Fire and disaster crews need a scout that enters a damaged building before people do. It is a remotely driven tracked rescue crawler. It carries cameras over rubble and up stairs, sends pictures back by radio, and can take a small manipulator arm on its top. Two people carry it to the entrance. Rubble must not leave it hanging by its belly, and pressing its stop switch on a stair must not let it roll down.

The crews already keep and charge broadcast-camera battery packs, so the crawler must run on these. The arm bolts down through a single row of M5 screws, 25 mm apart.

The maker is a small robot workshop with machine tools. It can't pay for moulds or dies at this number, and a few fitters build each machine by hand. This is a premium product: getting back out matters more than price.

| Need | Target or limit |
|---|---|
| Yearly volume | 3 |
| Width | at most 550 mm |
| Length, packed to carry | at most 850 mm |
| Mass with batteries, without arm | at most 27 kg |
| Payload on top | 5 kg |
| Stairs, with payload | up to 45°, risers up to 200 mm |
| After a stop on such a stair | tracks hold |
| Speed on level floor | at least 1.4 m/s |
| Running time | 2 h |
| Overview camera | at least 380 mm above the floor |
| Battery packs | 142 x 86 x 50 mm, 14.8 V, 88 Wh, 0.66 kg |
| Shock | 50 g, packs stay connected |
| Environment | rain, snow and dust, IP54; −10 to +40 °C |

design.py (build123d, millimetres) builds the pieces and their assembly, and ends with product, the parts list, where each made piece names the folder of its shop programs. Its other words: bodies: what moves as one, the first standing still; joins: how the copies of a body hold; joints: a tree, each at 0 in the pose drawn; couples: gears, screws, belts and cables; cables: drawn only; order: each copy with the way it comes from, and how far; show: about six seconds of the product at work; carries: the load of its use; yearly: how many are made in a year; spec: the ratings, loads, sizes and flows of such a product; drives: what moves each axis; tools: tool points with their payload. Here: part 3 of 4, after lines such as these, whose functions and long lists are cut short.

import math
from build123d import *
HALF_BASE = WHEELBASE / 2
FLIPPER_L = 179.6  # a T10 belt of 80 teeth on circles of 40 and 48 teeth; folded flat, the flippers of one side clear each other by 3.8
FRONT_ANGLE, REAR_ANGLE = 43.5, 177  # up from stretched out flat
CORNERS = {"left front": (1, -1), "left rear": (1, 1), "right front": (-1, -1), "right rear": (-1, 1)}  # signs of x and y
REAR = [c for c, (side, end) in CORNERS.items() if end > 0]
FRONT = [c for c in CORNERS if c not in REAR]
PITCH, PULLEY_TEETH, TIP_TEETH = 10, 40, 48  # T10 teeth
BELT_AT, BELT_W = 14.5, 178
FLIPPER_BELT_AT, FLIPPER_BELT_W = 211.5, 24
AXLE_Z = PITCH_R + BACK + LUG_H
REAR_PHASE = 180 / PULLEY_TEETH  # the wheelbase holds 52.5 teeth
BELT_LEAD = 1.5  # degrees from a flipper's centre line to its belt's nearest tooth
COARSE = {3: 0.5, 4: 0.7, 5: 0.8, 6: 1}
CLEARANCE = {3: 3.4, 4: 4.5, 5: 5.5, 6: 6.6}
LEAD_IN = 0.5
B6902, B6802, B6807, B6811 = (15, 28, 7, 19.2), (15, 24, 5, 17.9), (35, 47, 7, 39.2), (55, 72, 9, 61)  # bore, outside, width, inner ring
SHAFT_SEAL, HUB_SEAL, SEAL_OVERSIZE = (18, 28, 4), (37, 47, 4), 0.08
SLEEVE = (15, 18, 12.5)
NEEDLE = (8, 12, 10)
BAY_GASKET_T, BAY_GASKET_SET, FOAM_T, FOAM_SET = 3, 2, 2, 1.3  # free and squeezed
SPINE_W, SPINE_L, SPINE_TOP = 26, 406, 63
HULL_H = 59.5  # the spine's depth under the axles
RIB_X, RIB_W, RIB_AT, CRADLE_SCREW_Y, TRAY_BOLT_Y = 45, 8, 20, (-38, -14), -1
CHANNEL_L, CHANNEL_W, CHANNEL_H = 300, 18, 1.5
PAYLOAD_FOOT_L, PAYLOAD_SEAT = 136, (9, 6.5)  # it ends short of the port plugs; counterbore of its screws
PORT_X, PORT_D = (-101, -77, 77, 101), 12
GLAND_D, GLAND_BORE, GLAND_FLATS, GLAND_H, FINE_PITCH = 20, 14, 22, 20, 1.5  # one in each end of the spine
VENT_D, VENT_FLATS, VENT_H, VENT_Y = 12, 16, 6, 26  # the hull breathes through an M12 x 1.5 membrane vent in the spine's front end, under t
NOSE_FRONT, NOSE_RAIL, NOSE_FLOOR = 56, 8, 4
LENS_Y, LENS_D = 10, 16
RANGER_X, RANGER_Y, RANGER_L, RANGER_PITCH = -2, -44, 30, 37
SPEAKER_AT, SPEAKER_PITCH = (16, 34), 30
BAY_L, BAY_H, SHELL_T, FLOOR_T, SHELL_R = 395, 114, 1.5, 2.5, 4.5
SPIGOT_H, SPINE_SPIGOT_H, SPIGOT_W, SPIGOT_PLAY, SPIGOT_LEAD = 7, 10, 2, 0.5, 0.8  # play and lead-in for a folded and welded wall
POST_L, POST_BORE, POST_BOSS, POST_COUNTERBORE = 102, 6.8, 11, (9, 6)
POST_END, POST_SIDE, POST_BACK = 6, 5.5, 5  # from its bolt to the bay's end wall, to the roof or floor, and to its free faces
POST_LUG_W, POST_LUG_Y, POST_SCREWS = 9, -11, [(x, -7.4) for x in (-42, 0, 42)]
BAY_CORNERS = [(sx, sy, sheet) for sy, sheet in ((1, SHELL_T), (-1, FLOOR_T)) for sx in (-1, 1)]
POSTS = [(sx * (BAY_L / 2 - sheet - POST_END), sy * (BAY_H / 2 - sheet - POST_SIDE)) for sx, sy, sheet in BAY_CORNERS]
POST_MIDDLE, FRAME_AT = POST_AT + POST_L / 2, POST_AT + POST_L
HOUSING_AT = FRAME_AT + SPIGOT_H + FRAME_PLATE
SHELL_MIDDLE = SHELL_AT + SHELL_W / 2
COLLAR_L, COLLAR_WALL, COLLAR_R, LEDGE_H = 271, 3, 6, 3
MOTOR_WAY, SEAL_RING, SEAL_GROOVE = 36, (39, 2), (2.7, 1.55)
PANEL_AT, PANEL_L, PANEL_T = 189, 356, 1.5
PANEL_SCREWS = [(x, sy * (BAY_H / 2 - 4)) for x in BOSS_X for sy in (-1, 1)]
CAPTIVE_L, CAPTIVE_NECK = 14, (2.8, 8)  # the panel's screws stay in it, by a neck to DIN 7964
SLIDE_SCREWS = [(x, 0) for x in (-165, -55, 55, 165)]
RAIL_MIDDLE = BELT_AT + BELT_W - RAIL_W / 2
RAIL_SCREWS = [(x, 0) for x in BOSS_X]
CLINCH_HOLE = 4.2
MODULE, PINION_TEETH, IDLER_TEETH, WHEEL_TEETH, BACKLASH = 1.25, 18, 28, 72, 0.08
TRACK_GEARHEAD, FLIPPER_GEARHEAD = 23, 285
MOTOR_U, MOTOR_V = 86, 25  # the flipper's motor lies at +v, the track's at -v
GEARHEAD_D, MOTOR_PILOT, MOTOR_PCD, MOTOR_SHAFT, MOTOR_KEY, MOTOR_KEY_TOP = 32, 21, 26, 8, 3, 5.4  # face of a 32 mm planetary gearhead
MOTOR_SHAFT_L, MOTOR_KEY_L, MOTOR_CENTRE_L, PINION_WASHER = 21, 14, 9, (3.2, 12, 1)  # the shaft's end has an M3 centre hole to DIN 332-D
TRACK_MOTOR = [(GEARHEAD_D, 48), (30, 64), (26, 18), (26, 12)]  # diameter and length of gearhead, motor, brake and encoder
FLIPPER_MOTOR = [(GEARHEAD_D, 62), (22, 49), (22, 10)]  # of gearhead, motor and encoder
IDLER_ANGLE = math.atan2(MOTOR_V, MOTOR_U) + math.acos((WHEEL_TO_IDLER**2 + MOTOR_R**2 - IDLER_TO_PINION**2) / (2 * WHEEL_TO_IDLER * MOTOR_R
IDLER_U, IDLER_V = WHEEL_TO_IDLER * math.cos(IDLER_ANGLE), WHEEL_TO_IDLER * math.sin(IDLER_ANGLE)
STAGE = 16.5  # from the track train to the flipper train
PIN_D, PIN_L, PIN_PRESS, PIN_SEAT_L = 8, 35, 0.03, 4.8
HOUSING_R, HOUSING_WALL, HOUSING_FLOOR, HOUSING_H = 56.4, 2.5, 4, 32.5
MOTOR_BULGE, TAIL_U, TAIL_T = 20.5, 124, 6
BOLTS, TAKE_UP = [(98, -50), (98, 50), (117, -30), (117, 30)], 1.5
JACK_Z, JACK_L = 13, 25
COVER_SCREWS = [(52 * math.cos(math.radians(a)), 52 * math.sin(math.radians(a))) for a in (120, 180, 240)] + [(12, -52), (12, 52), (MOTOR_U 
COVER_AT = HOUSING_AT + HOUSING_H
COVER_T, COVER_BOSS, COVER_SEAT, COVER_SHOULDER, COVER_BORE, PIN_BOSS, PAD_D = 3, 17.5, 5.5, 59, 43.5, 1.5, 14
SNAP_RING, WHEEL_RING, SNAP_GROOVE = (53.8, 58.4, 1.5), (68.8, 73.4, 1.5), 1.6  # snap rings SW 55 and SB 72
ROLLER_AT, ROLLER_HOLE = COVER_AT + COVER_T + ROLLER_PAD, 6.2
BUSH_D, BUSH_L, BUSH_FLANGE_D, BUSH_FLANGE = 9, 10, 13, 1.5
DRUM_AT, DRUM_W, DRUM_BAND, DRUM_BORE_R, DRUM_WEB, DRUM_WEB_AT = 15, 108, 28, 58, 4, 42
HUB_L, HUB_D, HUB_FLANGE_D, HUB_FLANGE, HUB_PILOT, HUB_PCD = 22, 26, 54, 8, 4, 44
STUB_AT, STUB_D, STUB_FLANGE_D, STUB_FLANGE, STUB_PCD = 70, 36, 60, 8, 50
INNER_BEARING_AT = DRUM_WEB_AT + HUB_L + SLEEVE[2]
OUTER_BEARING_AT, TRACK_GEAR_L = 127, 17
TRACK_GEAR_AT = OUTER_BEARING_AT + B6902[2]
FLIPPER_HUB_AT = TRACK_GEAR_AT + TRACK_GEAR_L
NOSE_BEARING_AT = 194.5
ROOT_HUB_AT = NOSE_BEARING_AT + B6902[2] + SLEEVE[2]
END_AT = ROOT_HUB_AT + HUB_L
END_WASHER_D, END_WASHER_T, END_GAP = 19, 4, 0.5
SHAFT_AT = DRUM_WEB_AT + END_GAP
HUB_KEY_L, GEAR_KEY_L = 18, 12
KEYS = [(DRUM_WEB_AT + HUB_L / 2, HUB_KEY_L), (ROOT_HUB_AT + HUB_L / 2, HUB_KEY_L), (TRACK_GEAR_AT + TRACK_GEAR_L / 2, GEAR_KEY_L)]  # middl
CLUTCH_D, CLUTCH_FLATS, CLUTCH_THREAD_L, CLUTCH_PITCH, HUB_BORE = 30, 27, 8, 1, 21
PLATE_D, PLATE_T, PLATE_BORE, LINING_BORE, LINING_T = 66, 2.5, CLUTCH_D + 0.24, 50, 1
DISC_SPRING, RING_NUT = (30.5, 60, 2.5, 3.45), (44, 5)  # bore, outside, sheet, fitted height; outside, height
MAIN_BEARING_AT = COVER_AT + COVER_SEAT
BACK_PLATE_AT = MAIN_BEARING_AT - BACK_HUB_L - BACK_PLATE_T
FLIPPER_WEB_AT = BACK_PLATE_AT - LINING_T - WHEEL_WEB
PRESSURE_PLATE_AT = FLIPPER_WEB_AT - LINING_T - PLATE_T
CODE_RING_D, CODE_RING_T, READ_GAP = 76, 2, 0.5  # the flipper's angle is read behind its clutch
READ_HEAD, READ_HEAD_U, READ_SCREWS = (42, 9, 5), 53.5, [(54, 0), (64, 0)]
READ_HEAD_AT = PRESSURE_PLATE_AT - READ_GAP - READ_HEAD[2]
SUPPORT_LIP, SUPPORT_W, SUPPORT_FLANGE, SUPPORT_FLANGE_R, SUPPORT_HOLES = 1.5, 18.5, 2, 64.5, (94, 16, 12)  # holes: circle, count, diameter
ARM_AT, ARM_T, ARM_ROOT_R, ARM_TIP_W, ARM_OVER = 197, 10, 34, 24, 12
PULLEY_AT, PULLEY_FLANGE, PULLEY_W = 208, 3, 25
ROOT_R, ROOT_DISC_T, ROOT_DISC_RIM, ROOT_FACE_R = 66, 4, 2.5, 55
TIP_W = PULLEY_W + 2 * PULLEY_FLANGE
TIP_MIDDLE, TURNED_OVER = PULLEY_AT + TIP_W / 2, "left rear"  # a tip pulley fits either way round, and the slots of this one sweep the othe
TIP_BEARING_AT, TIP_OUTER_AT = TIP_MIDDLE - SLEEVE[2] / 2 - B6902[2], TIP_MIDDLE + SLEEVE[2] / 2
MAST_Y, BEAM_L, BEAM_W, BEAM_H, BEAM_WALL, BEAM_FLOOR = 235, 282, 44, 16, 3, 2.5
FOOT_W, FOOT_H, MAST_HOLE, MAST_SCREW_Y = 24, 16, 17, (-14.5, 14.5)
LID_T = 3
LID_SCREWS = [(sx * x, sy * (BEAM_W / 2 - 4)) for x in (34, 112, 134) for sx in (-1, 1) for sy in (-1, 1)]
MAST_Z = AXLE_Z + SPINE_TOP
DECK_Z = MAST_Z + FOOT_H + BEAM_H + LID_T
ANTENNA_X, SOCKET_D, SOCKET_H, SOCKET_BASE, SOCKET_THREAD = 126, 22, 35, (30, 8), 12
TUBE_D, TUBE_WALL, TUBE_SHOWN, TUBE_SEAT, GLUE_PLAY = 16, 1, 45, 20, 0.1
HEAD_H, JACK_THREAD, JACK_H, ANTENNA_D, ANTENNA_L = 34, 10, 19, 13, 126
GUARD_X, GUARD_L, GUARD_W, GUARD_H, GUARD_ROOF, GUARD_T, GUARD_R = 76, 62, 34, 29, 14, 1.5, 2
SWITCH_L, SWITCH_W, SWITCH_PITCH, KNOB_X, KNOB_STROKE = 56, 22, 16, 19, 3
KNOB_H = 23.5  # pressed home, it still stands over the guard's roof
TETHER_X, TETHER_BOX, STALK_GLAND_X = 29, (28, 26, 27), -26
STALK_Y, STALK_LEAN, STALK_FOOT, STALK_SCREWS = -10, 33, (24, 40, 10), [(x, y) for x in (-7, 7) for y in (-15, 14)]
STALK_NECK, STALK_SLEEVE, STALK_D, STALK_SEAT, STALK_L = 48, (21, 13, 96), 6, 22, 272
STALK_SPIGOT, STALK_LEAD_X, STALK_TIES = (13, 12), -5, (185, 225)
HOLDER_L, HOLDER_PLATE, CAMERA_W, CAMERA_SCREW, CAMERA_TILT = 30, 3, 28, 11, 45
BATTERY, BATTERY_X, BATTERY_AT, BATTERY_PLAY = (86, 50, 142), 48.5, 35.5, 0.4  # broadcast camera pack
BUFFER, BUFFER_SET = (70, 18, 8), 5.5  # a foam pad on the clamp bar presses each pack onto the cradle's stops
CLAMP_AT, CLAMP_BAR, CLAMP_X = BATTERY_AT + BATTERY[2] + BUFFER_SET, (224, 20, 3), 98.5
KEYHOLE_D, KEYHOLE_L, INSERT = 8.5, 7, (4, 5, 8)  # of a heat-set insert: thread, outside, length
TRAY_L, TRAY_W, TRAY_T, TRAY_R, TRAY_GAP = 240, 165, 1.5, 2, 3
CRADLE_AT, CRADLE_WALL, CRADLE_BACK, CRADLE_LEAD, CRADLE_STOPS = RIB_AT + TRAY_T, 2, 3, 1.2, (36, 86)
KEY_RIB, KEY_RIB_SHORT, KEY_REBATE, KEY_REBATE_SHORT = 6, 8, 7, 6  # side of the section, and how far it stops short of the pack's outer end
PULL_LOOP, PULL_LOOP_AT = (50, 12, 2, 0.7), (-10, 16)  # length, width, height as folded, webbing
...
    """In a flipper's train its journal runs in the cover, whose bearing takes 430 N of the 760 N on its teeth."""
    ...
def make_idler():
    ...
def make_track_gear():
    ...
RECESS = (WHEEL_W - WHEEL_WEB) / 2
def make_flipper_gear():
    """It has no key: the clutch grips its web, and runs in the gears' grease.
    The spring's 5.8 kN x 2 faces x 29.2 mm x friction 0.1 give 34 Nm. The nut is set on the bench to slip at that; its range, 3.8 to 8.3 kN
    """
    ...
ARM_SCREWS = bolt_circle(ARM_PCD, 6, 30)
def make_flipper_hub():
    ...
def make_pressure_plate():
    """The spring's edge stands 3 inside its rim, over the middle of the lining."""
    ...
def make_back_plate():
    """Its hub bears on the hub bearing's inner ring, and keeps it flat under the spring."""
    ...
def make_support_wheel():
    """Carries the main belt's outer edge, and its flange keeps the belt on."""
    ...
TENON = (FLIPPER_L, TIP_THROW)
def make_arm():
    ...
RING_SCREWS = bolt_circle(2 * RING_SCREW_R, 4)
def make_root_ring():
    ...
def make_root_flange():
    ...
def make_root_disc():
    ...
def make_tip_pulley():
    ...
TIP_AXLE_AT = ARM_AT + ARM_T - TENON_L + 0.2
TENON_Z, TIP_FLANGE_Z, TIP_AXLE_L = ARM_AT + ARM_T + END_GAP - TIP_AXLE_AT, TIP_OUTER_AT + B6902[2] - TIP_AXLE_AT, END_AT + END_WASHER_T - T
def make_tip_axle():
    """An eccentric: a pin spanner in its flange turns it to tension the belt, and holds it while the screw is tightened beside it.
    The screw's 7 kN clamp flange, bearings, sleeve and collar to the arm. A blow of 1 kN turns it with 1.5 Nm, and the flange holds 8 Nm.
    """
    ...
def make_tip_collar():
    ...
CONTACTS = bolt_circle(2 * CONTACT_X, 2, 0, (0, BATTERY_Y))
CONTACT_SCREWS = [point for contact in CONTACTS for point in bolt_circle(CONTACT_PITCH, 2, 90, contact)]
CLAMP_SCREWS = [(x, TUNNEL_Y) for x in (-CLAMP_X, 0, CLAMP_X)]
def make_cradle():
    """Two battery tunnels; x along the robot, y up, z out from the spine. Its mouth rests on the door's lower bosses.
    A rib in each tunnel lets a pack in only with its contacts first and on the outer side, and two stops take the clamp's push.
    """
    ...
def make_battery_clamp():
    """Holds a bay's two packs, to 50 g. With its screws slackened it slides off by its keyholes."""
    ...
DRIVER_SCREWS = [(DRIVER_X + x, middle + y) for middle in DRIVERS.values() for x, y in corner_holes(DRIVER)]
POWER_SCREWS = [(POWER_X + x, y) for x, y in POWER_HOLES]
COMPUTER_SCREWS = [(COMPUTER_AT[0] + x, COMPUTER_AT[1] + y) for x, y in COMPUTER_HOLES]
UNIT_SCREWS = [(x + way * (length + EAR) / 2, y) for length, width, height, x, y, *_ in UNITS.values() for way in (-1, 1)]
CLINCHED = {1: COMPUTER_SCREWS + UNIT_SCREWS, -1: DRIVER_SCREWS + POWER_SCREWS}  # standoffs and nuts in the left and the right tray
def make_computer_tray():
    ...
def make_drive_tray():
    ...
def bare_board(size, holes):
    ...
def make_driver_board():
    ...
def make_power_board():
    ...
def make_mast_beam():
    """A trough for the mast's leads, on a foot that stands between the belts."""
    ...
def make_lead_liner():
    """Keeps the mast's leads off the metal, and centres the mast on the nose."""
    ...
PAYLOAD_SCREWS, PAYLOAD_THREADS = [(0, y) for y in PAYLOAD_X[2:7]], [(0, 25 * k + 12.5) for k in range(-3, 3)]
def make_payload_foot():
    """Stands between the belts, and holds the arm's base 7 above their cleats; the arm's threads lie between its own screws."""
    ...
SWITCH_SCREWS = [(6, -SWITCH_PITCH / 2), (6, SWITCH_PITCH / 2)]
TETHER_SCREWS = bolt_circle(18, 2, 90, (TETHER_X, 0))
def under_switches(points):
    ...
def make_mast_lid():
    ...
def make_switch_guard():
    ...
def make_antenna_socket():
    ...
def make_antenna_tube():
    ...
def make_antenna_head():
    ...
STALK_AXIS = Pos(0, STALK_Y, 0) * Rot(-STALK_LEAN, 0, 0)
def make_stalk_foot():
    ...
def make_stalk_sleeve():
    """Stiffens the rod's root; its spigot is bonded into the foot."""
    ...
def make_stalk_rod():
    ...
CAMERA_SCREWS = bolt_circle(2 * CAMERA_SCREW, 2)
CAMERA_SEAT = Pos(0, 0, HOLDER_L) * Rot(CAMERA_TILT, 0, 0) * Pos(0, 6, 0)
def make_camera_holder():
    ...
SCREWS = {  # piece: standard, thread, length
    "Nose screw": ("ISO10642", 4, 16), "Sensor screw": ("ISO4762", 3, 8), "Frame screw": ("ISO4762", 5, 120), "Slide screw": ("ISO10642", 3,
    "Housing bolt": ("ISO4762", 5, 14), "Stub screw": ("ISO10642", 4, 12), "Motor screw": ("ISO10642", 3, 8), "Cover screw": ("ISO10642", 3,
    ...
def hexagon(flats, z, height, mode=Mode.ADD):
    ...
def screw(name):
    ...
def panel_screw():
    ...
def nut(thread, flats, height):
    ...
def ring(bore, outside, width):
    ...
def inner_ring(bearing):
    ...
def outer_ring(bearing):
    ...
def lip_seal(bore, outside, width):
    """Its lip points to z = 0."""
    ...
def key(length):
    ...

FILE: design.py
def gearmotor_case(stages):
    """Its leads leave the rear end, so that they pass the side frame's port ahead of it."""
    outside, z = [], 0
    for diameter, length in stages:
        outside += [(diameter / 2 - 0.3, z), (diameter / 2, z - 0.3), (diameter / 2, z - length + 0.3), (diameter / 2 - 0.3, z - length)]
        z -= length
    with BuildPart() as case:
        revolve(half_section([(0, -10), (5.03, -10), (5.03, 2), (MOTOR_PILOT / 2, 2, 0.3), (MOTOR_PILOT / 2, 0), *dict.fromkeys(outside), (0, z)]), Axis.Z)
        with on(0, bolt_circle(MOTOR_PCD, 4, 45)):
            plain_hole(3, 6)
    return case.part


def gearmotor_output():
    with BuildPart() as output:
        revolve(half_section([(0, -9.9), (5, -9.9), (5, PINION_Z), (MOTOR_SHAFT / 2, PINION_Z), (MOTOR_SHAFT / 2, MOTOR_SHAFT_L, 0.4), (0, MOTOR_SHAFT_L)]), Axis.Z)
        with Locations((0, 0, PINION_Z + 1)):
            Box(MOTOR_KEY_TOP - 0.2, MOTOR_KEY, MOTOR_KEY_L, align=(Align.MIN, Align.CENTER, Align.MIN))
        with on(MOTOR_SHAFT_L, [(0, 0)]):
            plain_hole(3, MOTOR_CENTRE_L)
    return output.part


def disc_spring():
    bore, outside, sheet, height = DISC_SPRING
    return turned([(bore / 2, 0), (outside / 2, height - sheet), (outside / 2, height), (bore / 2, sheet)])


def ring_nut():
    with BuildPart() as part:
        revolve(half_section(tube_profile(CLUTCH_D, *RING_NUT)), Axis.Z)
        with PolarLocations(RING_NUT[0] / 2, 4):
            Box(4, 5, RING_NUT[1], align=UPRIGHT, mode=Mode.SUBTRACT)
    return part.part


def read_head():
    with BuildPart() as part:
        raise_by(plate(*READ_HEAD[:2], 1, (READ_HEAD_U, 0)), 0, READ_HEAD[2])
        with on(READ_HEAD[2], READ_SCREWS):
            plain_hole(CLEARANCE[3], READ_HEAD[2])
    return part.part


def snap_ring(sizes):
    with BuildPart() as part:
        add(ring(*sizes))
        Box(sizes[1], 6, 5, align=(Align.MIN, Align.CENTER, Align.CENTER), mode=Mode.SUBTRACT)
    return part.part


def jack_screw():
    with BuildPart() as part:
        revolve(half_section([(0, -JACK_L), (2.5, -JACK_L, 0.6), (2.5, 0), (0, 0)]), Axis.Z)
        hexagon(8, 0, 3.5)
    return part.part


def gland(thread, flats, bore, height):
    # Its rubber insert, which seals and grips the leads, is left out
    with BuildPart() as part:
        revolve(half_section([(0, -10), (thread / 2, -10, 0.7), (thread / 2, 0), (flats / 2 - 1, 0), (flats / 2 - 1, height, 2), (0, height)]), Axis.Z)
        hexagon(flats, 0, 3.5)
        hexagon(flats, 6, height - 9)
        with on(height, [(0, 0)]):
            plain_hole(bore, height + 10)
    return part.part


def port_plug():
    with BuildPart() as part:
        revolve(half_section([(0, -7), (PORT_D / 2, -7, 0.7), (PORT_D / 2, 0), (8, 0), (8, 2, 0.6), (0, 2)]), Axis.Z)
        hexagon(5, -2, 4, Mode.SUBTRACT)
    return part.part


def hull_vent():
    with BuildPart() as part:
        revolve(half_section([(0, -10), (VENT_D / 2, -10, 0.7), (VENT_D / 2, 0), (VENT_FLATS / 2 - 1, 0), (VENT_FLATS / 2 - 1, VENT_H, 1), (0, VENT_H)]), Axis.Z)
        hexagon(VENT_FLATS, 0, 3.5)
    return part.part


def nose_camera():
    return turned([(0, -30), (7, -30, 1), (7, -8), (LENS_D / 2, -8, 0.5), (LENS_D / 2, 0), (9.5, 0), (9.5, 2, 0.6), (6, 2), (5, 1), (0, 1)])


def socket_places(name):
    """A unit's sockets lie in a row along its longer side."""
    length, width = UNITS[name][:2]
    count = len(SOCKETS[name])
    row = [(k - (count - 1) / 2) * max(length, width) / (count + 0.5) for k in range(count)]
    return [(along, 0) if length >= width else (0, along) for along in row]


def unit(length, width, height, sockets=()):
    """A boxed unit with two screw ears, and sockets in its top."""
    with BuildPart() as part:
        raise_by(plate(length, width, 2), 0, height)
        raise_by(plate(length + 2 * EAR, 9, 2), 0, EAR_T)
        with on(EAR_T, bolt_circle(length + EAR, 2)):
            plain_hole(CLEARANCE[3], EAR_T)
        for point in sockets:
            cut_by(plate(6.5, 6.5, 0.5, point), height - 1, 1)
    return part.part


def tray_unit(name):
    return TRAYS[0] * Pos(*UNITS[name][3:5], TRAY_T) * unit(*UNITS[name][:3], socket_places(name))


def computer():
    """Its processor lies underneath, on a heat spreader that its screws draw onto the tray."""
    with BuildPart() as part:
        add(bare_board(COMPUTER, COMPUTER_HOLES))
        raise_by(plate(48, 48, 2), TRAY_T - COMPUTER_STANDOFF_L, COMPUTER_STANDOFF_L - TRAY_T)
        with Locations((0, COMPUTER[1] / 2 - 9, BOARD_T), (0, 9 - COMPUTER[1] / 2, BOARD_T)):
            Box(60, 12, 11, align=UPRIGHT)
    return part.part


def battery():
    with BuildPart() as part:
        raise_by(plate(*BATTERY[:2], 5), 0, BATTERY[2])
        fillet(part.edges().filter_by(Plane.XY), 2)
        cut_by(plate(2 * KEY_REBATE, 2 * KEY_REBATE, 0.5, (BATTERY[0] / 2, BATTERY[1] / 2)), 0, BATTERY[2] - KEY_REBATE_SHORT)
        with on(0, [(CONTACT_X - BATTERY_X + x, y) for x, y in CONTACT_PINS], up=False):
            plain_hole(CONTACT_D, CONTACT_L + 1, 1)
    return part.part


def contact_block():
    reach = BATTERY_AT + CONTACT_L - CRADLE_AT - CRADLE_BACK - CONTACT_BLOCK[2]
    with BuildPart() as part:
        add(block(*CONTACT_BLOCK, bolt_circle(CONTACT_PITCH, 2, 90)))
        with on(CONTACT_BLOCK[2], CONTACT_PINS):
            Cylinder(CONTACT_D / 2, reach, align=UPRIGHT)
        chamfer(part.edges().group_by(Axis.Z)[-1], LEAD_IN)
    return part.part


def pad(length, width, thickness):
    with BuildPart() as part:
        Box(length, width, thickness, align=UPRIGHT)
    return part.part


def pull_loop():
    """It lies folded flat behind the side panel."""
    length, width, height, webbing = PULL_LOOP
    with BuildPart() as part:
        with BuildSketch(Plane.XZ), Locations((0, height / 2)):
            SlotOverall(length, height)
            SlotOverall(length - 2 * webbing, height - 2 * webbing, mode=Mode.SUBTRACT)
        extrude(amount=width / 2, both=True)
    return part.part


def block(length, width, height, holes, diameter=3, depth=7):
    """A small bought unit with holes in its underside."""
    with BuildPart() as part:
        raise_by(plate(length, width, 1.5), 0, height)
        with on(0, holes, up=False):
            plain_hole(diameter, depth)
    return part.part


def switch_body():
    with BuildPart() as part:
        add(block(SWITCH_L, SWITCH_W, 8, SWITCH_SCREWS))
        raise_by(plate(SWITCH_L - 20, SWITCH_W, 1.5, (-10, 0)), 8, 11)
        with on(8, [(KNOB_X, 0)]):
            plain_hole(6.1, 5)
    return part.part


def switch_knob():
    return turned([(0, KNOB_STROKE - 5), (3, KNOB_STROKE - 5), (3, KNOB_STROKE), (7, KNOB_STROKE), (7, 12), (5, KNOB_H, 2), (0, KNOB_H)])


def tether_socket():
    length, width, height = TETHER_BOX
    with BuildPart() as part:
        add(block(length, width, height, [(x - TETHER_X, y) for x, y in TETHER_SCREWS], depth=8))
        chamfer(part.faces().sort_by(Axis.Z)[-1].edges(), 1)
        cut_by(plate(16, 9, 1, (0, 4)), height - 12, 12)
    return part.part


def antenna_jack():
    return turned([(0, -10), (JACK_THREAD / 2, -10, 0.5), (JACK_THREAD / 2, 0), (6, 0), (6, 5), (7.5, 5, 0.5), (7.5, JACK_H - 3, 1), (5.5, JACK_H - 3), (5.5, JACK_H + 6, 0.5), (0, JACK_H + 6)])


def antenna():
    radius = ANTENNA_D / 2
    return turned([(0, 9.5), (5.5, 9.5), (5.5, 0), (radius + 0.5, 0), (radius + 0.5, 36), (radius - 0.5, 37), (radius - 0.5, 40), (radius, 41), (radius - 0.5, ANTENNA_L + 3, 2), (0, ANTENNA_L + 3)])


def stalk_camera():
    with BuildPart() as part:
        add(block(CAMERA_W, CAMERA_W - 6, CAMERA_W, CAMERA_SCREWS))
        with Locations(Location((0, 3 - CAMERA_W / 2, CAMERA_W / 2), (90, 0, 0))):
            Cylinder(10, 9, align=UPRIGHT)
            with Locations((0, 0, 9)):
                plain_hole(13, 1.5, 1)
    return part.part


def cable_tie():
    loop = lambda wall: wrap([(0, 0, STALK_D / 2 + wall), (STALK_LEAD_X, 0, 1.7 + wall)])
    with BuildPart() as part:
        raise_by(loop(1), 0, 2.5)
        raise_by(plate(3, 4, 0.5, (STALK_D / 2 + 2, 0)), 0, 2.5)
        cut_by(loop(0), 0, 2.5)
    return part.part


def o_ring():
    with BuildPart() as part:
        Torus(sum(SEAL_RING) / 2, SEAL_RING[1] / 2)
    return part.part


# ---------------------------------------------------------------- Places
SIDES, ENDS, ORIGIN = (1, -1), (1, -1), [(0, 0)]  # left, right; rear, front
TRAINS = [(corner, "flipper") for corner in CORNERS] + [(corner, "track") for corner in REAR]
ALONG = Plane((0, 0, AXLE_Z), x_dir=(0, 1, 0), z_dir=(1, 0, 0)).location
BAYS = [Rot(0, 0, 90 - 90 * side) * ALONG for side in SIDES]
NOSES = [bay * Pos(HALF_BASE, 0, 0) for bay in BAYS]
DECKS, RAILS = ([bay * Plane((0, way * BAY_H / 2, at), x_dir=(-way, 0, 0), z_dir=(0, way, 0)).location for bay in BAYS for way in (1, -1)] for at in (SHELL_MIDDLE, RAIL_MIDDLE))  # upper, lower
POST_PLACES = [bay * Plane((x, y, POST_MIDDLE), x_dir=(0, 0, -sx * sy), z_dir=(sx, 0, 0)).location for bay in BAYS for (x, y), (sx, sy, sheet) in zip(POSTS, BAY_CORNERS)]
PACKS = [bay * Pos(way * BATTERY_X, BATTERY_Y, BATTERY_AT) * Rot(0, 0, 90 - 90 * way) for bay in BAYS for way in (1, -1)]
TRAYS = [Pos(side * TRAY_X, 0, TRAY_Z) for side in SIDES]
MAST, DECK, PAYLOAD = Pos(0, MAST_Y, MAST_Z), Pos(0, MAST_Y, DECK_Z), Pos(0, 0, MAST_Z)
GUARDS = [DECK * Pos(side * GUARD_X, 0, 0) for side in SIDES]
SWITCHES = [guard * Pos(0, 0, GUARD_T) * Rot(0, 0, 90 - 90 * side) for guard, side in zip(GUARDS, SIDES)]
ANTENNAS = [DECK * Pos(side * ANTENNA_X, 0, 0) for side in SIDES]
STALK = DECK * STALK_AXIS
HOLDER = STALK * Pos(0, 0, STALK_SEAT + STALK_L - TUBE_SEAT)
HEAD_Z = SOCKET_H + TUBE_SHOWN

def corner_place(corner):
    side, end = CORNERS[corner]
    return Plane((0, end * HALF_BASE, AXLE_Z), x_dir=(0, -end, 0), z_dir=(side, 0, 0)).location


def axle_angle(corner):
    return REAR_PHASE if corner in REAR else 0


def flipper_angle(corner):
    side, end = CORNERS[corner]
    return -side * end * (180 - (REAR_ANGLE if end > 0 else FRONT_ANGLE))


def meshing(angle, teeth, toward, other_teeth):
    """The angle of a gear that meshes with one which stands at this angle."""
    return toward + 180 + 180 / other_teeth - (angle - toward) * teeth / other_teeth


def train_places(corner, kind):
    """The motor's face, the idler and the pinion's shaft of a spur train."""
    way, seat, wheel = (1, STAGE, flipper_angle(corner)) if kind == "flipper" else (-1, 0, axle_angle(corner))
    idler = meshing(wheel, WHEEL_TEETH, way * math.degrees(IDLER_ANGLE), IDLER_TEETH)
    pinion = meshing(idler, IDLER_TEETH, way * math.degrees(math.atan2(MOTOR_V - IDLER_V, MOTOR_U - IDLER_U)), PINION_TEETH)
    face = corner_place(corner) * Pos(MOTOR_U, way * MOTOR_V, HOUSING_AT + seat)
    return face, corner_place(corner) * Pos(IDLER_U, way * IDLER_V, HOUSING_AT + seat + HOUSING_FLOOR + 0.25) * Rot(0, 0, idler), face * Rot(0, 0, pinion)


def flipper_belt_place(corner):
    """The belt is turned over where that brings its teeth into the ring's grooves."""
    off = (flipper_angle(corner) - BELT_LEAD - axle_angle(corner)) * PULLEY_TEETH / 360
    return ARMS[list(CORNERS).index(corner)] * Pos(0, 0, FLIPPER_BELT_AT + FLIPPER_BELT_W / 2) * Rot(180 * (abs(off - round(off)) > 0.01), 0, 0)


FIXED = [corner_place(corner) for corner in CORNERS]
AXLES = [corner_place(corner) * Rot(0, 0, axle_angle(corner)) for corner in CORNERS]
ARMS = [corner_place(corner) * Rot(0, 0, flipper_angle(corner)) for corner in CORNERS]
TIPS = [arm * Pos(FLIPPER_L, 0, 0) for arm in ARMS]
FACES, IDLER_PLACES, OUTPUTS = zip(*(train_places(*train) for train in TRAINS))
BLANKS = [train_places(corner, "track")[0] for corner in FRONT]
JACKS = [place * Pos(0, 0, HOUSING_AT + JACK_Z) * Rot(0, 90, 0) for place in FIXED]
REAR_AXLES, FRONT_AXLES = AXLES[1::2], AXLES[::2]


def copies(piece, frames, z=0, points=ORIGIN, up=True):
    """A copy at each point of each frame, at height z; turned over unless up."""
    return [frame * Location((x, y, z), (0 if up else 180, 0, 0)) * piece for frame in frames for x, y in points]


if __name__ == "__main__":
    inner_6902, outer_6902, sleeve, shaft_seal = inner_ring(B6902), outer_ring(B6902), ring(*SLEEVE), lip_seal(*SHAFT_SEAL)
    pulley_hub, end_washer, hub_key, output = make_pulley_hub(), make_end_washer(), key(HUB_KEY_L), gearmotor_output()
    lining, slide_bush = ring(LINING_BORE, PLATE_D, LINING_T), make_slide_bush()
    clinch_nut = turned([(1.5, -0.9), (CLINCH_HOLE / 2, -0.9), (CLINCH_HOLE / 2, 0), (3.15, 0), (3.15, 1.5), (1.5, 1.5)])
    insert = turned([(INSERT[0] / 2, -INSERT[2]), (INSERT[1] / 2, -INSERT[2]), (INSERT[1] / 2, 0), (INSERT[0] / 2, 0)])
    nose_floor = NOSE_FLOOR - SPINE_W / 2
    assembly = Compound(children=[
        ALONG * make_spine(),  # Spine-1
        *copies(port_plug(), [ALONG * Location((x, SPINE_TOP - CHANNEL_H, 0), (-90, 0, 0)) for x in PORT_X]),  # Port plug
        *copies(gland(GLAND_D, GLAND_FLATS, GLAND_BORE, GLAND_H), [ALONG * Location((end * SPINE_L / 2, 0, 0), (0, end * 90, 90)) for end in ENDS]),  # Spine gland
        ALONG * VENT_SEAT * hull_vent(),  # Hull vent-1
        *copies(make_nose(), NOSES),  # Nose
        *copies(screw("Nose screw"), [nose * Location((NOSE_END_X, y, 0), (turn, 0, 0)) for nose in NOSES for y, turn in ((SPINE_TOP, -90), (-HULL_H, 90))]),  # Nose screw
        *copies(nose_camera(), [nose * Location((NOSE_FRONT, LENS_Y, 0), (0, 90, 0)) for nose in NOSES]),  # Nose camera
        *copies(unit(RANGER_PITCH - EAR, 13, 14), NOSES, nose_floor, [(RANGER_X, RANGER_Y)]),  # Ground sensor
        *copies(unit(SPEAKER_PITCH - EAR, 20, 18), NOSES[1:], nose_floor, [SPEAKER_AT]),  # Speaker
        *copies(screw("Sensor screw"), [nose * Pos(x, y) for nose in NOSES for x, y in bolt_circle(RANGER_PITCH, 2, 0, (RANGER_X, RANGER_Y))]
                + [NOSES[1] * Pos(x, y) for x, y in bolt_circle(SPEAKER_PITCH, 2, 0, SPEAKER_AT)], nose_floor + EAR_T),  # Sensor screw
        *copies(make_post(), POST_PLACES),  # Post
        *copies(screw("Post screw"), [post * Pos(0, 0, sheet) for post, (sx, sy, sheet) in zip(POST_PLACES, 2 * BAY_CORNERS)], POST_END, POST_SCREWS),  # Post screw
        *copies(make_bay_gasket(), [bay * Pos(0, 0, z) for bay in BAYS for z in (SPINE_W / 2, FRAME_AT + SPIGOT_H - BAY_GASKET_T)]),  # Bay gasket
        *copies(make_bay_shell(), DECKS[::2], up=False),  # Bay shell
        *copies(make_bay_floor(), DECKS[1::2], up=False),  # Bay floor
        *copies(clinch_nut, [deck * Pos(0, 0, -sheet) for deck, sheet in zip(DECKS, (SHELL_T, FLOOR_T) * 2)], 0, SLIDE_SCREWS, up=False),  # Clinch nut
        *copies(make_slide_plate(), DECKS),  # Slide plate
        *copies(slide_bush, DECKS, 0, SLIDE_SCREWS),  # Slide bush
        *copies(screw("Slide screw"), DECKS, SLIDE_BUSH_L, SLIDE_SCREWS),  # Slide screw
        *copies(make_side_frame(), BAYS, FRAME_AT),  # Side frame
        *copies(make_slide_rail(), RAILS),  # Slide rail
        *copies(slide_bush, RAILS, 0, RAIL_SCREWS),  # Rail bush
        *copies(screw("Rail screw"), RAILS, SLIDE_BUSH_L, RAIL_SCREWS),  # Rail screw
        *copies(screw("Frame screw"), BAYS, HOUSING_AT - POST_COUNTERBORE[1], POSTS),  # Frame screw
        *copies(make_panel_gasket(), BAYS, PANEL_AT - FOAM_SET),  # Panel gasket
        *copies(make_side_panel(), BAYS, PANEL_AT),  # Side panel
        *copies(panel_screw(), BAYS, PANEL_AT + PANEL_T, PANEL_SCREWS),  # Panel screw
        *copies(main_belt(), FIXED[::2], BELT_AT),  # Main belt
        *copies(make_gear_housing(), FIXED, HOUSING_AT),  # Gear housing
        *copies(o_ring(), FIXED, HOUSING_AT - SEAL_GROOVE[1] / 2, [(MOTOR_U, -MOTOR_V), (MOTOR_U, MOTOR_V)]),  # Motor port seal
        *copies(screw("Housing bolt"), FIXED, HOUSING_AT + TAIL_T, BOLTS),  # Housing bolt
        *copies(jack_screw(), JACKS, HALF_BASE - COLLAR_L / 2 - 3.5),  # Jack screw
        *copies(nut(5, 8, 2.5), JACKS, MOTOR_U + MOTOR_BULGE),  # Jack nut
        *copies(make_stub_tube(), FIXED, STUB_AT),  # Stub tube
        *copies(screw("Stub screw"), FIXED, HOUSING_AT + HOUSING_FLOOR, STUB_SCREWS),  # Stub screw
        *copies(gearmotor_case(FLIPPER_MOTOR), FACES[:4]),  # Flipper motor
        *copies(output, OUTPUTS[:4]),  # Flipper motor output
        *copies(gearmotor_case(TRACK_MOTOR), FACES[4:]),  # Track motor
        *copies(output, OUTPUTS[4:]),  # Track motor output
        *copies(make_blanking_plate(), BLANKS, -HOUSING_FLOOR),  # Blanking plate
        *copies(screw("Motor screw"), [train_places(corner, kind)[0] for corner in CORNERS for kind in ("flipper", "track")], HOUSING_FLOOR, bolt_circle(MOTOR_PCD, 4, 45)),  # Motor screw
        *copies(make_pinion(), OUTPUTS, PINION_Z),  # Pinion
        *copies(ring(*PINION_WASHER), OUTPUTS, PINION_Z + PINION_L),  # Pinion washer
        *copies(screw("Pinion screw"), OUTPUTS, PINION_Z + PINION_L + PINION_WASHER[2]),  # Pinion screw
        *copies(inner_ring(B6802), OUTPUTS[:4], PINION_Z + PINION_COLLAR),  # Pinion bearing inner
        *copies(outer_ring(B6802), FACES[:4], PINION_Z + PINION_COLLAR),  # Pinion bearing outer
        *copies(turned([(0, 0), (PIN_D / 2, 0, 0.8), (PIN_D / 2, PIN_L, 0.8), (0, PIN_L)]), FIXED, HOUSING_AT + 0.3, IDLERS),  # Idler pin
        *copies(make_idler(), IDLER_PLACES),  # Idler
        *copies(ring(NEEDLE[0] + 0.04, *NEEDLE[1:]), IDLER_PLACES),  # Needle bearing
        *copies(make_idler_spacer(), FIXED[1::2], COVER_AT - PIN_BOSS - STAGE, IDLERS[1:]),  # Idler spacer
        *copies(read_head(), FIXED, READ_HEAD_AT),  # Read head
        *copies(screw("Read head screw"), FIXED, READ_HEAD_AT + READ_HEAD[2], READ_SCREWS),  # Read head screw
        *copies(make_gear_cover(), FIXED, COVER_AT),  # Gear cover
        *copies(screw("Cover screw"), FIXED, COVER_AT + COVER_T, COVER_SCREWS),  # Cover screw
        *copies(make_roller(), FIXED, ROLLER_AT + ROLLER_FLOAT / 2, ROLLERS),  # Roller
        *copies(make_roller_bush(), FIXED, ROLLER_AT, ROLLERS),  # Roller bush
        *copies(screw("Roller screw"), FIXED, ROLLER_AT + BUSH_L + BUSH_FLANGE, ROLLERS),  # Roller screw
        *copies(make_axle_shaft(), AXLES, SHAFT_AT),  # Axle shaft
        *copies(inner_6902, AXLES, INNER_BEARING_AT),  # Drum bearing inner
        *copies(outer_6902, FIXED, INNER_BEARING_AT),  # Drum bearing outer
        *copies(inner_6902, AXLES, OUTER_BEARING_AT),  # Gear bearing inner
        *copies(outer_6902, FIXED, OUTER_BEARING_AT),  # Gear bearing outer
        *copies(sleeve, AXLES, DRUM_WEB_AT + HUB_L),  # Drum sleeve
        *copies(shaft_seal, FIXED, STUB_AT + SHAFT_SEAL[2], up=False),  # Drum seal
        *copies(hub_key, AXLES, KEYS[0][0]),  # Drum key
        *copies(pulley_hub, AXLES, DRUM_WEB_AT + HUB_L, up=False),  # Drum hub
        *copies(make_drum(), AXLES, DRUM_AT),  # Drum
        *copies(screw("Drum screw"), AXLES, DRUM_WEB_AT, HUB_SCREWS, up=False),  # Drum screw
        *copies(end_washer, AXLES, DRUM_WEB_AT, up=False),  # Drum washer
        *copies(screw("Drum end screw"), AXLES, DRUM_WEB_AT - END_WASHER_T, up=False),  # Drum end screw
        *copies(key(GEAR_KEY_L), REAR_AXLES, KEYS[2][0]),  # Gear key
        *copies(make_track_gear(), REAR_AXLES, TRACK_GEAR_AT),  # Track gear
        *copies(make_axle_spacer(), FRONT_AXLES, TRACK_GEAR_AT),  # Axle spacer
        *copies(inner_ring(B6802), AXLES, FLIPPER_HUB_AT),  # Tail bearing inner
        *copies(outer_ring(B6802), ARMS, FLIPPER_HUB_AT),  # Tail bearing outer
        *copies(make_bearing_spacer(), AXLES, FLIPPER_HUB_AT + B6802[2]),  # Bearing spacer
        *copies(inner_6902, AXLES, NOSE_BEARING_AT),  # Root bearing inner
        *copies(outer_6902, ARMS, NOSE_BEARING_AT),  # Root bearing outer
        *copies(sleeve, AXLES, NOSE_BEARING_AT + B6902[2]),  # Root sleeve
        *copies(shaft_seal, ARMS, ARM_AT + ARM_T - SHAFT_SEAL[2]),  # Root seal
        *copies(hub_key, AXLES, KEYS[1][0]),  # Root key
        *copies(pulley_hub, AXLES, ROOT_HUB_AT),  # Root hub
        *copies(make_root_ring(), AXLES, PULLEY_AT + PULLEY_FLANGE),  # Root ring
        *copies(screw("Ring screw"), AXLES, END_AT, WEB_SCREWS),  # Ring screw
        *copies(make_root_flange(), AXLES, PULLEY_AT),  # Root flange
        *copies(screw("Flange screw"), AXLES, PULLEY_AT, RING_SCREWS, up=False),  # Flange screw
        *copies(make_root_disc(), AXLES, END_AT),  # Root disc
        *copies(screw("Root screw"), AXLES, END_AT + ROOT_DISC_T, HUB_SCREWS),  # Root screw
        *copies(end_washer, AXLES, END_AT),  # Root washer
        *copies(screw("Root end screw"), AXLES, END_AT + END_WASHER_T),  # Root end screw
        *copies(make_flipper_hub(), ARMS, FLIPPER_HUB_AT),  # Flipper hub
        *copies(inner_ring(B6807), ARMS, MAIN_BEARING_AT),  # Hub bearing inner
        *copies(outer_ring(B6807), FIXED, MAIN_BEARING_AT),  # Hub bearing outer
        *copies(lip_seal(*HUB_SEAL), FIXED, COVER_AT + COVER_BOSS - HUB_SEAL[2]),  # Hub seal
        *copies(make_back_plate(), ARMS, BACK_PLATE_AT),  # Back plate
        *copies(lining, ARMS, BACK_PLATE_AT - LINING_T),  # Outer lining
        *copies(make_flipper_gear(), ARMS, FLIPPER_WEB_AT - RECESS),  # Flipper gear
        *copies(lining, ARMS, FLIPPER_WEB_AT - LINING_T),  # Inner lining
        *copies(make_pressure_plate(), ARMS, PRESSURE_PLATE_AT),  # Pressure plate
        *copies(ring(PLATE_D + GLUE_PLAY, CODE_RING_D, CODE_RING_T), ARMS, PRESSURE_PLATE_AT),  # Code ring
        *copies(disc_spring(), ARMS, PRESSURE_PLATE_AT - DISC_SPRING[3]),  # Disc spring
        *copies(ring_nut(), ARMS, PRESSURE_PLATE_AT - DISC_SPRING[3] - RING_NUT[1]),  # Ring nut
        *copies(inner_ring(B6811), FIXED, MAIN_BEARING_AT),  # Wheel bearing inner
        *copies(outer_ring(B6811), FIXED, MAIN_BEARING_AT),  # Wheel bearing outer
        *copies(snap_ring(SNAP_RING), FIXED, MAIN_BEARING_AT + B6811[2]),  # Snap ring
        *copies(snap_ring(WHEEL_RING), FIXED, MAIN_BEARING_AT + B6811[2]),  # Wheel ring
        *copies(make_support_wheel(), FIXED, MAIN_BEARING_AT - SUPPORT_LIP),  # Support wheel
        *copies(make_arm(), ARMS, ARM_AT),  # Arm
        *copies(screw("Arm screw"), ARMS, ARM_AT + ARM_T, ARM_SCREWS),  # Arm screw
        *copies(make_tip_axle(), TIPS, TIP_AXLE_AT),  # Tip axle
        *copies(make_tip_collar(), TIPS, ARM_AT + ARM_T),  # Tip collar
        *copies(screw("Tip clamp screw"), ARMS, TIP_AXLE_AT + TIP_AXLE_L, [TENON]),  # Tip clamp screw
        *copies(inner_6902, [tip * Pos(0, 0, z) for tip in TIPS for z in (TIP_BEARING_AT, TIP_OUTER_AT)]),  # Tip bearing inner
        *copies(outer_6902, [tip * Pos(0, 0, z) for tip in TIPS for z in (TIP_BEARING_AT, TIP_OUTER_AT)]),  # Tip bearing outer
        *copies(sleeve, TIPS, TIP_BEARING_AT + B6902[2]),  # Tip sleeve
        *copies(make_tip_pulley(), [tip * Pos(0, 0, TIP_MIDDLE) * Rot(180 * (corner == TURNED_OVER), 0, 0) for tip, corner in zip(TIPS, CORNERS)], -TIP_W / 2),  # Tip pulley
        *copies(flipper_belt(), [flipper_belt_place(corner) for corner in CORNERS]),  # Flipper belt
        *copies(make_cradle(), BAYS, CRADLE_AT),  # Cradle
        *copies(screw("Cradle screw"), BAYS, CRADLE_AT + CRADLE_BACK, RIB_SCREWS),  # Cradle screw
        *copies(contact_block(), BAYS, CRADLE_AT + CRADLE_BACK, CONTACTS),  # Contact block
        *copies(screw("Contact screw"), BAYS, CRADLE_AT, CONTACT_SCREWS, up=False),  # Contact screw
        *copies(battery(), PACKS),  # Battery
        *copies(pull_loop(), PACKS, BATTERY[2], [PULL_LOOP_AT]),  # Pull loop
        *copies(insert, BAYS, CLAMP_AT, CLAMP_SCREWS),  # Clamp insert
        *copies(make_battery_clamp(), BAYS, CLAMP_AT, [(0, TUNNEL_Y)]),  # Battery clamp
        *copies(pad(*BUFFER), BAYS, CLAMP_AT, bolt_circle(2 * BATTERY_X, 2, 0, (0, TUNNEL_Y)), up=False),  # Battery buffer
        *copies(screw("Clamp screw"), BAYS, CLAMP_AT + CLAMP_BAR[2], CLAMP_SCREWS),  # Clamp screw
        TRAYS[0] * make_computer_tray(),  # Computer tray-1
        TRAYS[1] * make_drive_tray(),  # Drive tray-1
        *copies(screw("Tray screw"), TRAYS, TRAY_T, TRAY_SCREWS),  # Tray screw
        *copies(screw("Tray bolt"), [bay * Pos(*p, at) for bay in BAYS for at, points in ((RIB_AT, RIB_BOLTS), (TRAY_LAND_AT, TRAY_LANDS)) for p in points], TRAY_T),  # Tray bolt
        *copies(ring(3, CLINCH_HOLE, COMPUTER_STANDOFF_L), TRAYS[:1], 0, COMPUTER_SCREWS),  # Computer standoff
        *copies(ring(3, CLINCH_HOLE, STANDOFF_L), TRAYS[1:], 0, CLINCHED[-1]),  # Standoff
        *copies(clinch_nut, TRAYS[:1], 0, UNIT_SCREWS, up=False),  # Unit nut
        *copies(pad(*GAP_PAD), TRAYS[1:], TRAY_T, GAP_PADS),  # Gap pad
        *copies(screw("Board screw"), [TRAYS[0] * Pos(*p, COMPUTER_STANDOFF_L) for p in COMPUTER_SCREWS] + [TRAYS[1] * Pos(*p, STANDOFF_L) for p in DRIVER_SCREWS + POWER_SCREWS], BOARD_T),  # Board screw
        *copies(make_driver_board(), TRAYS[1:], STANDOFF_L, [(DRIVER_X, y) for y in DRIVERS.values()]),  # Driver board
        TRAYS[1] * Pos(POWER_X, 0, STANDOFF_L) * make_power_board(),  # Power board-1
        TRAYS[0] * Pos(*COMPUTER_AT, COMPUTER_STANDOFF_L) * computer(),  # Computer-1
        tray_unit("Converter 12 V"),  # Converter 12 V-1
        tray_unit("Converter 5 V"),  # Converter 5 V-1
        tray_unit("Inertial unit"),  # Inertial unit-1
        tray_unit("CAN converter"),  # CAN converter-1
        tray_unit("PoE feeder"),  # PoE feeder-1
        tray_unit("USB hub"),  # USB hub-1
        tray_unit("Ethernet hub"),  # Ethernet hub-1
        tray_unit("Video server"),  # Video server-1
        tray_unit("Wireless unit"),  # Wireless unit-1
        *copies(screw("Unit screw"), TRAYS[:1], TRAY_T + EAR_T, UNIT_SCREWS),  # Unit screw
        BAYS[1] * Location((RESISTOR_X, 0, FRAME_AT + RESISTOR_SEAT), (180, 0, 90)) * unit(*RESISTOR),  # Brake resistor-1
        *copies(screw("Resistor screw"), BAYS[1:], FRAME_AT + RESISTOR_SEAT - EAR_T, RESISTOR_SCREWS, up=False),  # Resistor screw
        PAYLOAD * make_payload_foot(),  # Payload foot-1
        *copies(screw("Payload screw"), [PAYLOAD], FOOT_H - PAYLOAD_SEAT[1], PAYLOAD_SCREWS),  # Payload screw
        MAST * Pos(0, 0, -NOSE_RAIL) * make_lead_liner(),  # Lead liner-1
        MAST * make_mast_beam(),  # Mast beam-1
        *copies(screw("Mast screw"), [MAST], FOOT_H + BEAM_FLOOR, [(0, y) for y in MAST_SCREW_Y]),  # Mast screw
        DECK * Pos(0, 0, -LID_T) * make_mast_lid(),  # Mast lid-1
        *copies(screw("Lid screw"), [DECK], 0, LID_SCREWS),  # Lid screw
        *copies(make_antenna_socket(), ANTENNAS),  # Antenna socket
        *copies(nut(SOCKET_THREAD, 18, 6), [antenna_place * Rot(0, 0, 30) for antenna_place in ANTENNAS], -LID_T - 6),  # Socket nut
        *copies(make_antenna_tube(), ANTENNAS, SOCKET_H - TUBE_SEAT),  # Antenna tube
        *copies(make_antenna_head(), ANTENNAS, HEAD_Z),  # Antenna head
        *copies(antenna_jack(), ANTENNAS, HEAD_Z + HEAD_H),  # Antenna jack
        *copies(antenna(), ANTENNAS, HEAD_Z + HEAD_H + JACK_H - 3),  # Antenna
        *copies(make_switch_guard(), GUARDS),  # Switch guard
        *copies(switch_body(), SWITCHES),  # Switch
        *copies(switch_knob(), SWITCHES, 8, [(KNOB_X, 0)]),  # Switch knob
        DECK * Pos(TETHER_X, 0, 0) * tether_socket(),  # Tether socket-1
        *copies(screw("Deck screw"), [DECK], -LID_T, under_switches(SWITCH_SCREWS) + TETHER_SCREWS, up=False),  # Deck screw
        DECK * Pos(STALK_GLAND_X, 0, 0) * gland(SOCKET_THREAD, 15, 6.5, 14),  # Stalk gland-1
        DECK * Pos(STALK_GLAND_X, 0, -LID_T - 6) * nut(SOCKET_THREAD, 18, 6),  # Gland nut-1
        DECK * make_stalk_foot(),  # Stalk foot-1
        *copies(screw("Stalk screw"), [DECK], -LID_T, STALK_SCREWS, up=False),  # Stalk screw
        STALK * Pos(0, 0, STALK_SEAT) * make_stalk_rod(),  # Stalk rod-1
        STALK * Pos(0, 0, STALK_NECK) * make_stalk_sleeve(),  # Stalk sleeve-1
        *[STALK * Pos(0, 0, along) * cable_tie() for along in STALK_TIES],  # Cable tie
        HOLDER * make_camera_holder(),  # Camera holder-1

        HOLDER * CAMERA_SEAT * stalk_camera(),  # Stalk camera-1
        *copies(screw("Camera screw"), [HOLDER * CAMERA_SEAT], -HOLDER_PLATE, CAMERA_SCREWS, up=False),  # Camera screw
    ])


# ---------------------------------------------------------------- Pieces
AL, STRONG_AL, SHEET_AL, PURE_AL, GEAR_STEEL, POM = "aluminium 6061-T6", "aluminium 7075-T6", "aluminium 5052-H32", "aluminium 1050-H14", "case-hardening steel 16MnCr5", "acetal (POM)"
BRIGHT, BLACK, WHITE, DARK = "aluminium", "#1c1c1e anodised", "white plastic", "black plastic"
MADE = {  # piece: material, finish, and its folder if it shares one
    "Spine": (AL, BRIGHT), "Nose": (AL, BRIGHT), "Bay shell": (SHEET_AL, BRIGHT), "Bay gasket": ("foam", "black rubber"), "Slide plate": ("HDPE", DARK), "Side frame": (AL, BLACK),
    "Panel gasket": ("foam", "black rubber"), "Side panel": (SHEET_AL, BLACK), "Post": (AL, BRIGHT), "Battery clamp": (AL, BRIGHT),
    "Gear housing": (AL, BLACK), "Slide rail": ("HDPE", DARK), "Gear cover": (AL, BLACK), "Blanking plate": (AL, BRIGHT), "Stub tube": (STRONG_AL, BRIGHT),
    "Pinion": (GEAR_STEEL, "steel"), "Idler": (GEAR_STEEL, "steel"), "Track gear": (GEAR_STEEL, "steel"), "Flipper gear": (GEAR_STEEL, "steel"), "Idler spacer": (POM, WHITE),
    "Roller": (POM, "light grey plastic"), "Roller bush": ("stainless steel 303", "stainless steel"), "Axle shaft": ("alloy steel 42CrMo4", "steel"), "Drum": (AL, BLACK), "Axle spacer": (STRONG_AL, BRIGHT), "Bearing spacer": (STRONG_AL, BRIGHT),
    "Drum hub": (STRONG_AL, BRIGHT, "pulley_hub"), "Root hub": (STRONG_AL, BRIGHT, "pulley_hub"),
    **{name: ("stainless steel 303", "stainless steel", "end_washer") for name in ("Drum washer", "Root washer")},
    **{name: ("stainless steel 303", "stainless steel", "slide_bush") for name in ("Slide bush", "Rail bush")},
    "Back plate": ("alloy steel 42CrMo4", "steel"), "Pressure plate": ("stainless steel 420", "stainless steel"),
    "Root ring": (AL, BRIGHT), "Root flange": (POM, WHITE), "Root disc": (POM, WHITE), "Flipper hub": (STRONG_AL, BRIGHT), "Tip collar": ("stainless steel 303", "stainless steel"), "Support wheel": (POM, DARK),
    "Arm": (STRONG_AL, BRIGHT), "Tip axle": ("stainless steel 303", "stainless steel"), "Tip pulley": (POM, WHITE), "Cradle": ("PA12", "grey plastic"), "Bay floor": (SHEET_AL, BRIGHT),
    "Computer tray": (PURE_AL, BRIGHT), "Drive tray": (PURE_AL, BRIGHT), "Driver board": ("FR4", "green plastic"), "Power board": ("FR4", "green plastic"),
    "Payload foot": (AL, BLACK), "Lead liner": (POM, DARK), "Mast beam": (AL, BLACK), "Mast lid": (SHEET_AL, BLACK), "Antenna socket": (AL, BLACK), "Antenna tube": (AL, BRIGHT), "Antenna head": (AL, BLACK), "Switch guard": (SHEET_AL, BRIGHT),
    "Stalk foot": ("PA12", DARK), "Stalk rod": ("spring steel", "#1c1c1e paint"), "Stalk sleeve": ("PA12", "#3fbf7f plastic"), "Camera holder": ("PA12", DARK),
}


def thread(male, diameter, pitch, start, end, at=(0, 0)):
    return {"male": male, "d": diameter, "pitch": pitch, "from": [*at, start], "to": [*at, end]}


def bought(name, finish, grams, threads=(), **more):
    return {"bought": name, "finish": finish, "grams": grams, **({"threads": list(threads)} if threads else {}), **more}


def m3_holes(points, depth):
    return [thread(False, 3, COARSE[3], 0, depth, point) for point in points]


FLIPPER_GEARMOTOR = f"brushless DC gear motor 90 W, 22 mm, wound for 8000 rpm at 30 V, with 32 mm gearhead {FLIPPER_GEARHEAD}:1 and encoder"
TRACK_GEARMOTOR = (f"brushless DC gear motor 200 W, 30 mm, wound for 22500 rpm at 30 V, with customised 32 mm gearhead {TRACK_GEARHEAD}:1 "
                   "(two stages on needle bearings, for 25000 rpm), spring-applied brake 0.1 Nm and encoder")
MOTOR_THREADS, CENTRE_THREAD = m3_holes(bolt_circle(MOTOR_PCD, 4, 45), -6), [thread(False, 3, COARSE[3], MOTOR_SHAFT_L, MOTOR_SHAFT_L - MOTOR_CENTRE_L)]
BELT = "endless T10 timing belt of polyether PU {} x {}, aramid cords, nylon-faced teeth, with welded cleats"
SWITCH = "sealed latching push switch, two poles, 48 V 3 A"
BOUGHT = {
    **{name: {"bought": f"{standard} {'' if standard == 'TAPPING' else 'M'}{size}x{length}", "finish": "blackened steel" if name in ("Lid screw", "Cover screw") else "stainless steel"}
       for name, (standard, size, length) in SCREWS.items()},
    "Panel screw": bought(f"captive stainless button-head screw M4x{CAPTIVE_L}", "blackened steel", 1.4, [thread(True, 4, COARSE[4], -CAPTIVE_NECK[1], -CAPTIVE_L)]),
    # The tip pulleys' bearings are stainless, with contact seals
    **{f"{name} bearing {part}": {"bought": f"BEARING {number}"} for name, number in (("Drum", 6902), ("Gear", 6902), ("Root", 6902), ("Tip", 6902), ("Tail", 6802), ("Pinion", 6802)) for part in ("inner", "outer")},
    **{f"Hub bearing {part}": bought("sealed ball bearing 6807 35x47x7", "steel", grams) for part, grams in (("inner", 11), ("outer", 17))},
    **{f"Wheel bearing {part}": bought("sealed stainless ball bearing 6811 55x72x9", "stainless steel", grams) for part, grams in (("inner", 35), ("outer", 46))},
    **{name: bought("hardened inner ring LR 15x18x12.5", "steel", 7) for name in ("Drum sleeve", "Root sleeve", "Tip sleeve")},
    **{name: bought("shaft seal 18x28x4", "black rubber", 3, material="rubber NBR") for name in ("Drum seal", "Root seal")},
    "Hub seal": bought("shaft seal 37x47x4", "black rubber", 5, material="rubber NBR"),
    **{name: bought(f"parallel key DIN 6885 A 5x5x{length}", "steel", 3) for name, length in (("Drum key", HUB_KEY_L), ("Root key", HUB_KEY_L), ("Gear key", GEAR_KEY_L))},
    **{name: bought(f"carbon friction lining for wet clutches {LINING_BORE}x{PLATE_D}x{LINING_T}", "#5a4632 plastic", 2) for name in ("Outer lining", "Inner lining")},
    "Flipper motor": bought(FLIPPER_GEARMOTOR, "stainless steel", 360, MOTOR_THREADS), "Flipper motor output": bought(FLIPPER_GEARMOTOR, "steel", 18, CENTRE_THREAD),
    "Track motor": bought(TRACK_GEARMOTOR, "stainless steel", 530, MOTOR_THREADS), "Track motor output": bought(TRACK_GEARMOTOR, "steel", 18, CENTRE_THREAD),
    "Needle bearing": bought("drawn cup needle bearing HK 0810", "steel", 3), "Idler pin": bought(f"hardened dowel pin ISO 8734 {PIN_D}x{PIN_L}", "steel", 14),
    "Disc spring": bought("disc spring DIN 2093 60x30.5x2.5, free height 4.3", "blackened steel", 41, material="spring steel"),
    "Ring nut": bought("self-locking ring nut M30x1", "steel", 30, [thread(False, CLUTCH_D, CLUTCH_PITCH, 0, RING_NUT[1])]),
    "Snap ring": bought("stainless snap ring SW 55 for shafts", "stainless steel", 4, material="spring steel", flexible=True),
    "Wheel ring": bought("stainless snap ring SB 72 for bores", "stainless steel", 6, material="spring steel", flexible=True),
    "Main belt": bought(BELT.format(1450, BELT_W) + " and guide rib", "black rubber", 1120, material="TPU"), "Flipper belt": bought(BELT.format(800, FLIPPER_BELT_W), "black rubber", 86, material="TPU"),
    "Pinion washer": bought("steel washer {}x{}x{}".format(*PINION_WASHER), "zinc steel", 0.8), "Cable tie": bought("cable tie 2.5 mm", DARK, 0.2, flexible=True),
    "Pull loop": bought(f"self-adhesive pull loop of {PULL_LOOP[1]} mm webbing", DARK, 1, material="fabric"), "Clamp insert": {"bought": f"INSERT M{INSERT[0]}x{INSERT[2]}"},
    "Battery buffer": bought("self-adhesive pad of firm EPDM foam {}x{}x{}".format(*BUFFER), "black rubber", 3, material="foam"),
    "Gap pad": bought("self-adhesive soft thermal gap pad {}x{}x{}, 3 W/mK".format(*GAP_PAD), "light grey rubber", 19, material="silicone"),
    "Jack screw": {"bought": f"ISO4017 M5x{JACK_L}", "finish": "stainless steel"}, "Jack nut": {"bought": "ISO4035 M5", "finish": "stainless steel"},
    "Motor port seal": {"bought": "ORING {}x{}".format(*SEAL_RING)},
    "Clinch nut": {"bought": "CLINCH M3"}, "Unit nut": {"bought": "CLINCH M3"}, "Standoff": {"bought": f"STANDOFF M3x{STANDOFF_L}"}, "Computer standoff": {"bought": f"STANDOFF M3x{COMPUTER_STANDOFF_L}"},
    "Port plug": bought("sealing plug M12x1.5", DARK, 2, [thread(True, PORT_D, FINE_PITCH, 0, -7)]),
    "Spine gland": bought("multi-hole cable gland M20x1.5, 8 x 3 mm, with blanking pins", DARK, 10, [thread(True, GLAND_D, FINE_PITCH, 0, -10)]),
    "Hull vent": bought("screw-in ePTFE membrane vent M12x1.5 with O-ring, IP67, 4 l/min at 70 mbar", DARK, 2, [thread(True, VENT_D, FINE_PITCH, 0, -10)]),
    "Stalk gland": bought("cable gland M12x1.5", "chrome", 10, [thread(True, SOCKET_THREAD, FINE_PITCH, 0, -10)]),
    "Gland nut": {"bought": "ISO4035 M12x1.5"}, "Socket nut": {"bought": "ISO4035 M12x1"},
    "Nose camera": bought("waterproof bullet camera M16x1, 12 V 1 W", DARK, 20, [thread(True, LENS_D, 1, 0, -8)]),
    "Stalk camera": bought("waterproof wide-angle camera 12 V 1 W", DARK, 30, m3_holes(CAMERA_SCREWS, 7)),
    "Ground sensor": bought("sealed optical distance sensor 5 V 0.2 W", DARK, 6), "Speaker": bought("waterproof loudspeaker 2 W with microphone", DARK, 15),
    "Battery": bought("keyed high-load lithium-ion camera battery pack 14.8 V 88 Wh, 16 A and 24 A peak, with protection and thermistor", "dark grey plastic", 660),
    "Contact block": bought("battery contact block 30 A, with sprung and floating 4 mm pins", DARK, 14, m3_holes(bolt_circle(CONTACT_PITCH, 2, 90), 7)),
    "Code ring": bought(f"absolute magnetic code ring {PLATE_D}x{CODE_RING_D}x{CODE_RING_T}", "blackened steel", 13), "Read head": bought("sealed read head of an absolute angle encoder, SSI, 5 V 0.4 W", DARK, 4),
    "Brake resistor": bought("thick-film chassis resistor 4.7 ohm 200 W", DARK, 30), "Computer": bought("embedded computer PC/104 with heat spreader and flash card, 5 V 8 W", "green plastic", 125),
    **{name: bought(what, "dark grey paint", grams) for name, (*_, grams, what) in UNITS.items()},
    "Switch": bought(SWITCH, "#b5282d plastic", 25, m3_holes(SWITCH_SCREWS, 7)), "Switch knob": bought(SWITCH, DARK, 3),
    "Tether socket": bought("sealed Ethernet socket", WHITE, 18, m3_holes(bolt_circle(18, 2, 90), 8)),
    "Antenna jack": bought("TNC bulkhead jack 50 ohm", "chrome", 20, [thread(True, JACK_THREAD, 1, 0, -10), thread(True, 11, 0.907, JACK_H - 3, JACK_H + 6)]),
    "Antenna": bought("rod antenna 5 GHz with TNC plug", DARK, 22, [thread(False, 11, 0.907, 0, 9.5)]),
}
PIECES = {**{name: {"folder": shared[0] if shared else name.lower().replace(" ", "_"), "material": material, "finish": finish} for name, (material, finish, *shared) in MADE.items()}, **BOUGHT}
PIECES["Flipper hub"]["threads"] = [thread(True, CLUTCH_D, CLUTCH_PITCH, 0, CLUTCH_THREAD_L)]

# ---------------------------------------------------------------- Bodies, joints and drives
EACH = {"Motor port seal": 2, "Housing bolt": len(BOLTS), "Stub screw": len(STUB_SCREWS), "Motor screw": 8, "Idler pin": 2, "Cover screw": len(COVER_SCREWS), "Roller": 2, "Roller bush": 2, "Roller screw": 2,
        "Drum screw": len(HUB_SCREWS), "Flange screw": len(RING_SCREWS), "Ring screw": len(WEB_SCREWS), "Root screw": len(HUB_SCREWS), "Arm screw": len(ARM_SCREWS), "Tip bearing inner": 2, "Tip bearing outer": 2,
        "Read head screw": len(READ_SCREWS)}
ONLY = {**dict.fromkeys(("Track motor", "Track motor output", "Idler spacer", "Gear key", "Track gear"), REAR), **dict.fromkeys(("Blanking plate", "Axle spacer"), FRONT)}


def numbered(name, count, group=0):
    return [f"{name}-{group * count + k + 1}" for k in range(count)]


def of(corner, *names):
    """The copies of these pieces at one corner."""
    return [copy for name in names if corner in ONLY.get(name, CORNERS) for copy in numbered(name, EACH.get(name, 1), list(ONLY.get(name, CORNERS)).index(corner))]


def in_train(train, name):
    return f"{name}-{TRAINS.index(train) + 1}"


def motor_of(corner, kind):
    return of(corner, f"{kind.title()} motor", f"{kind.title()} motor output")


def axle_of(corner):
    return corner.replace("rear", "track") if corner in REAR else f"{corner} axle"
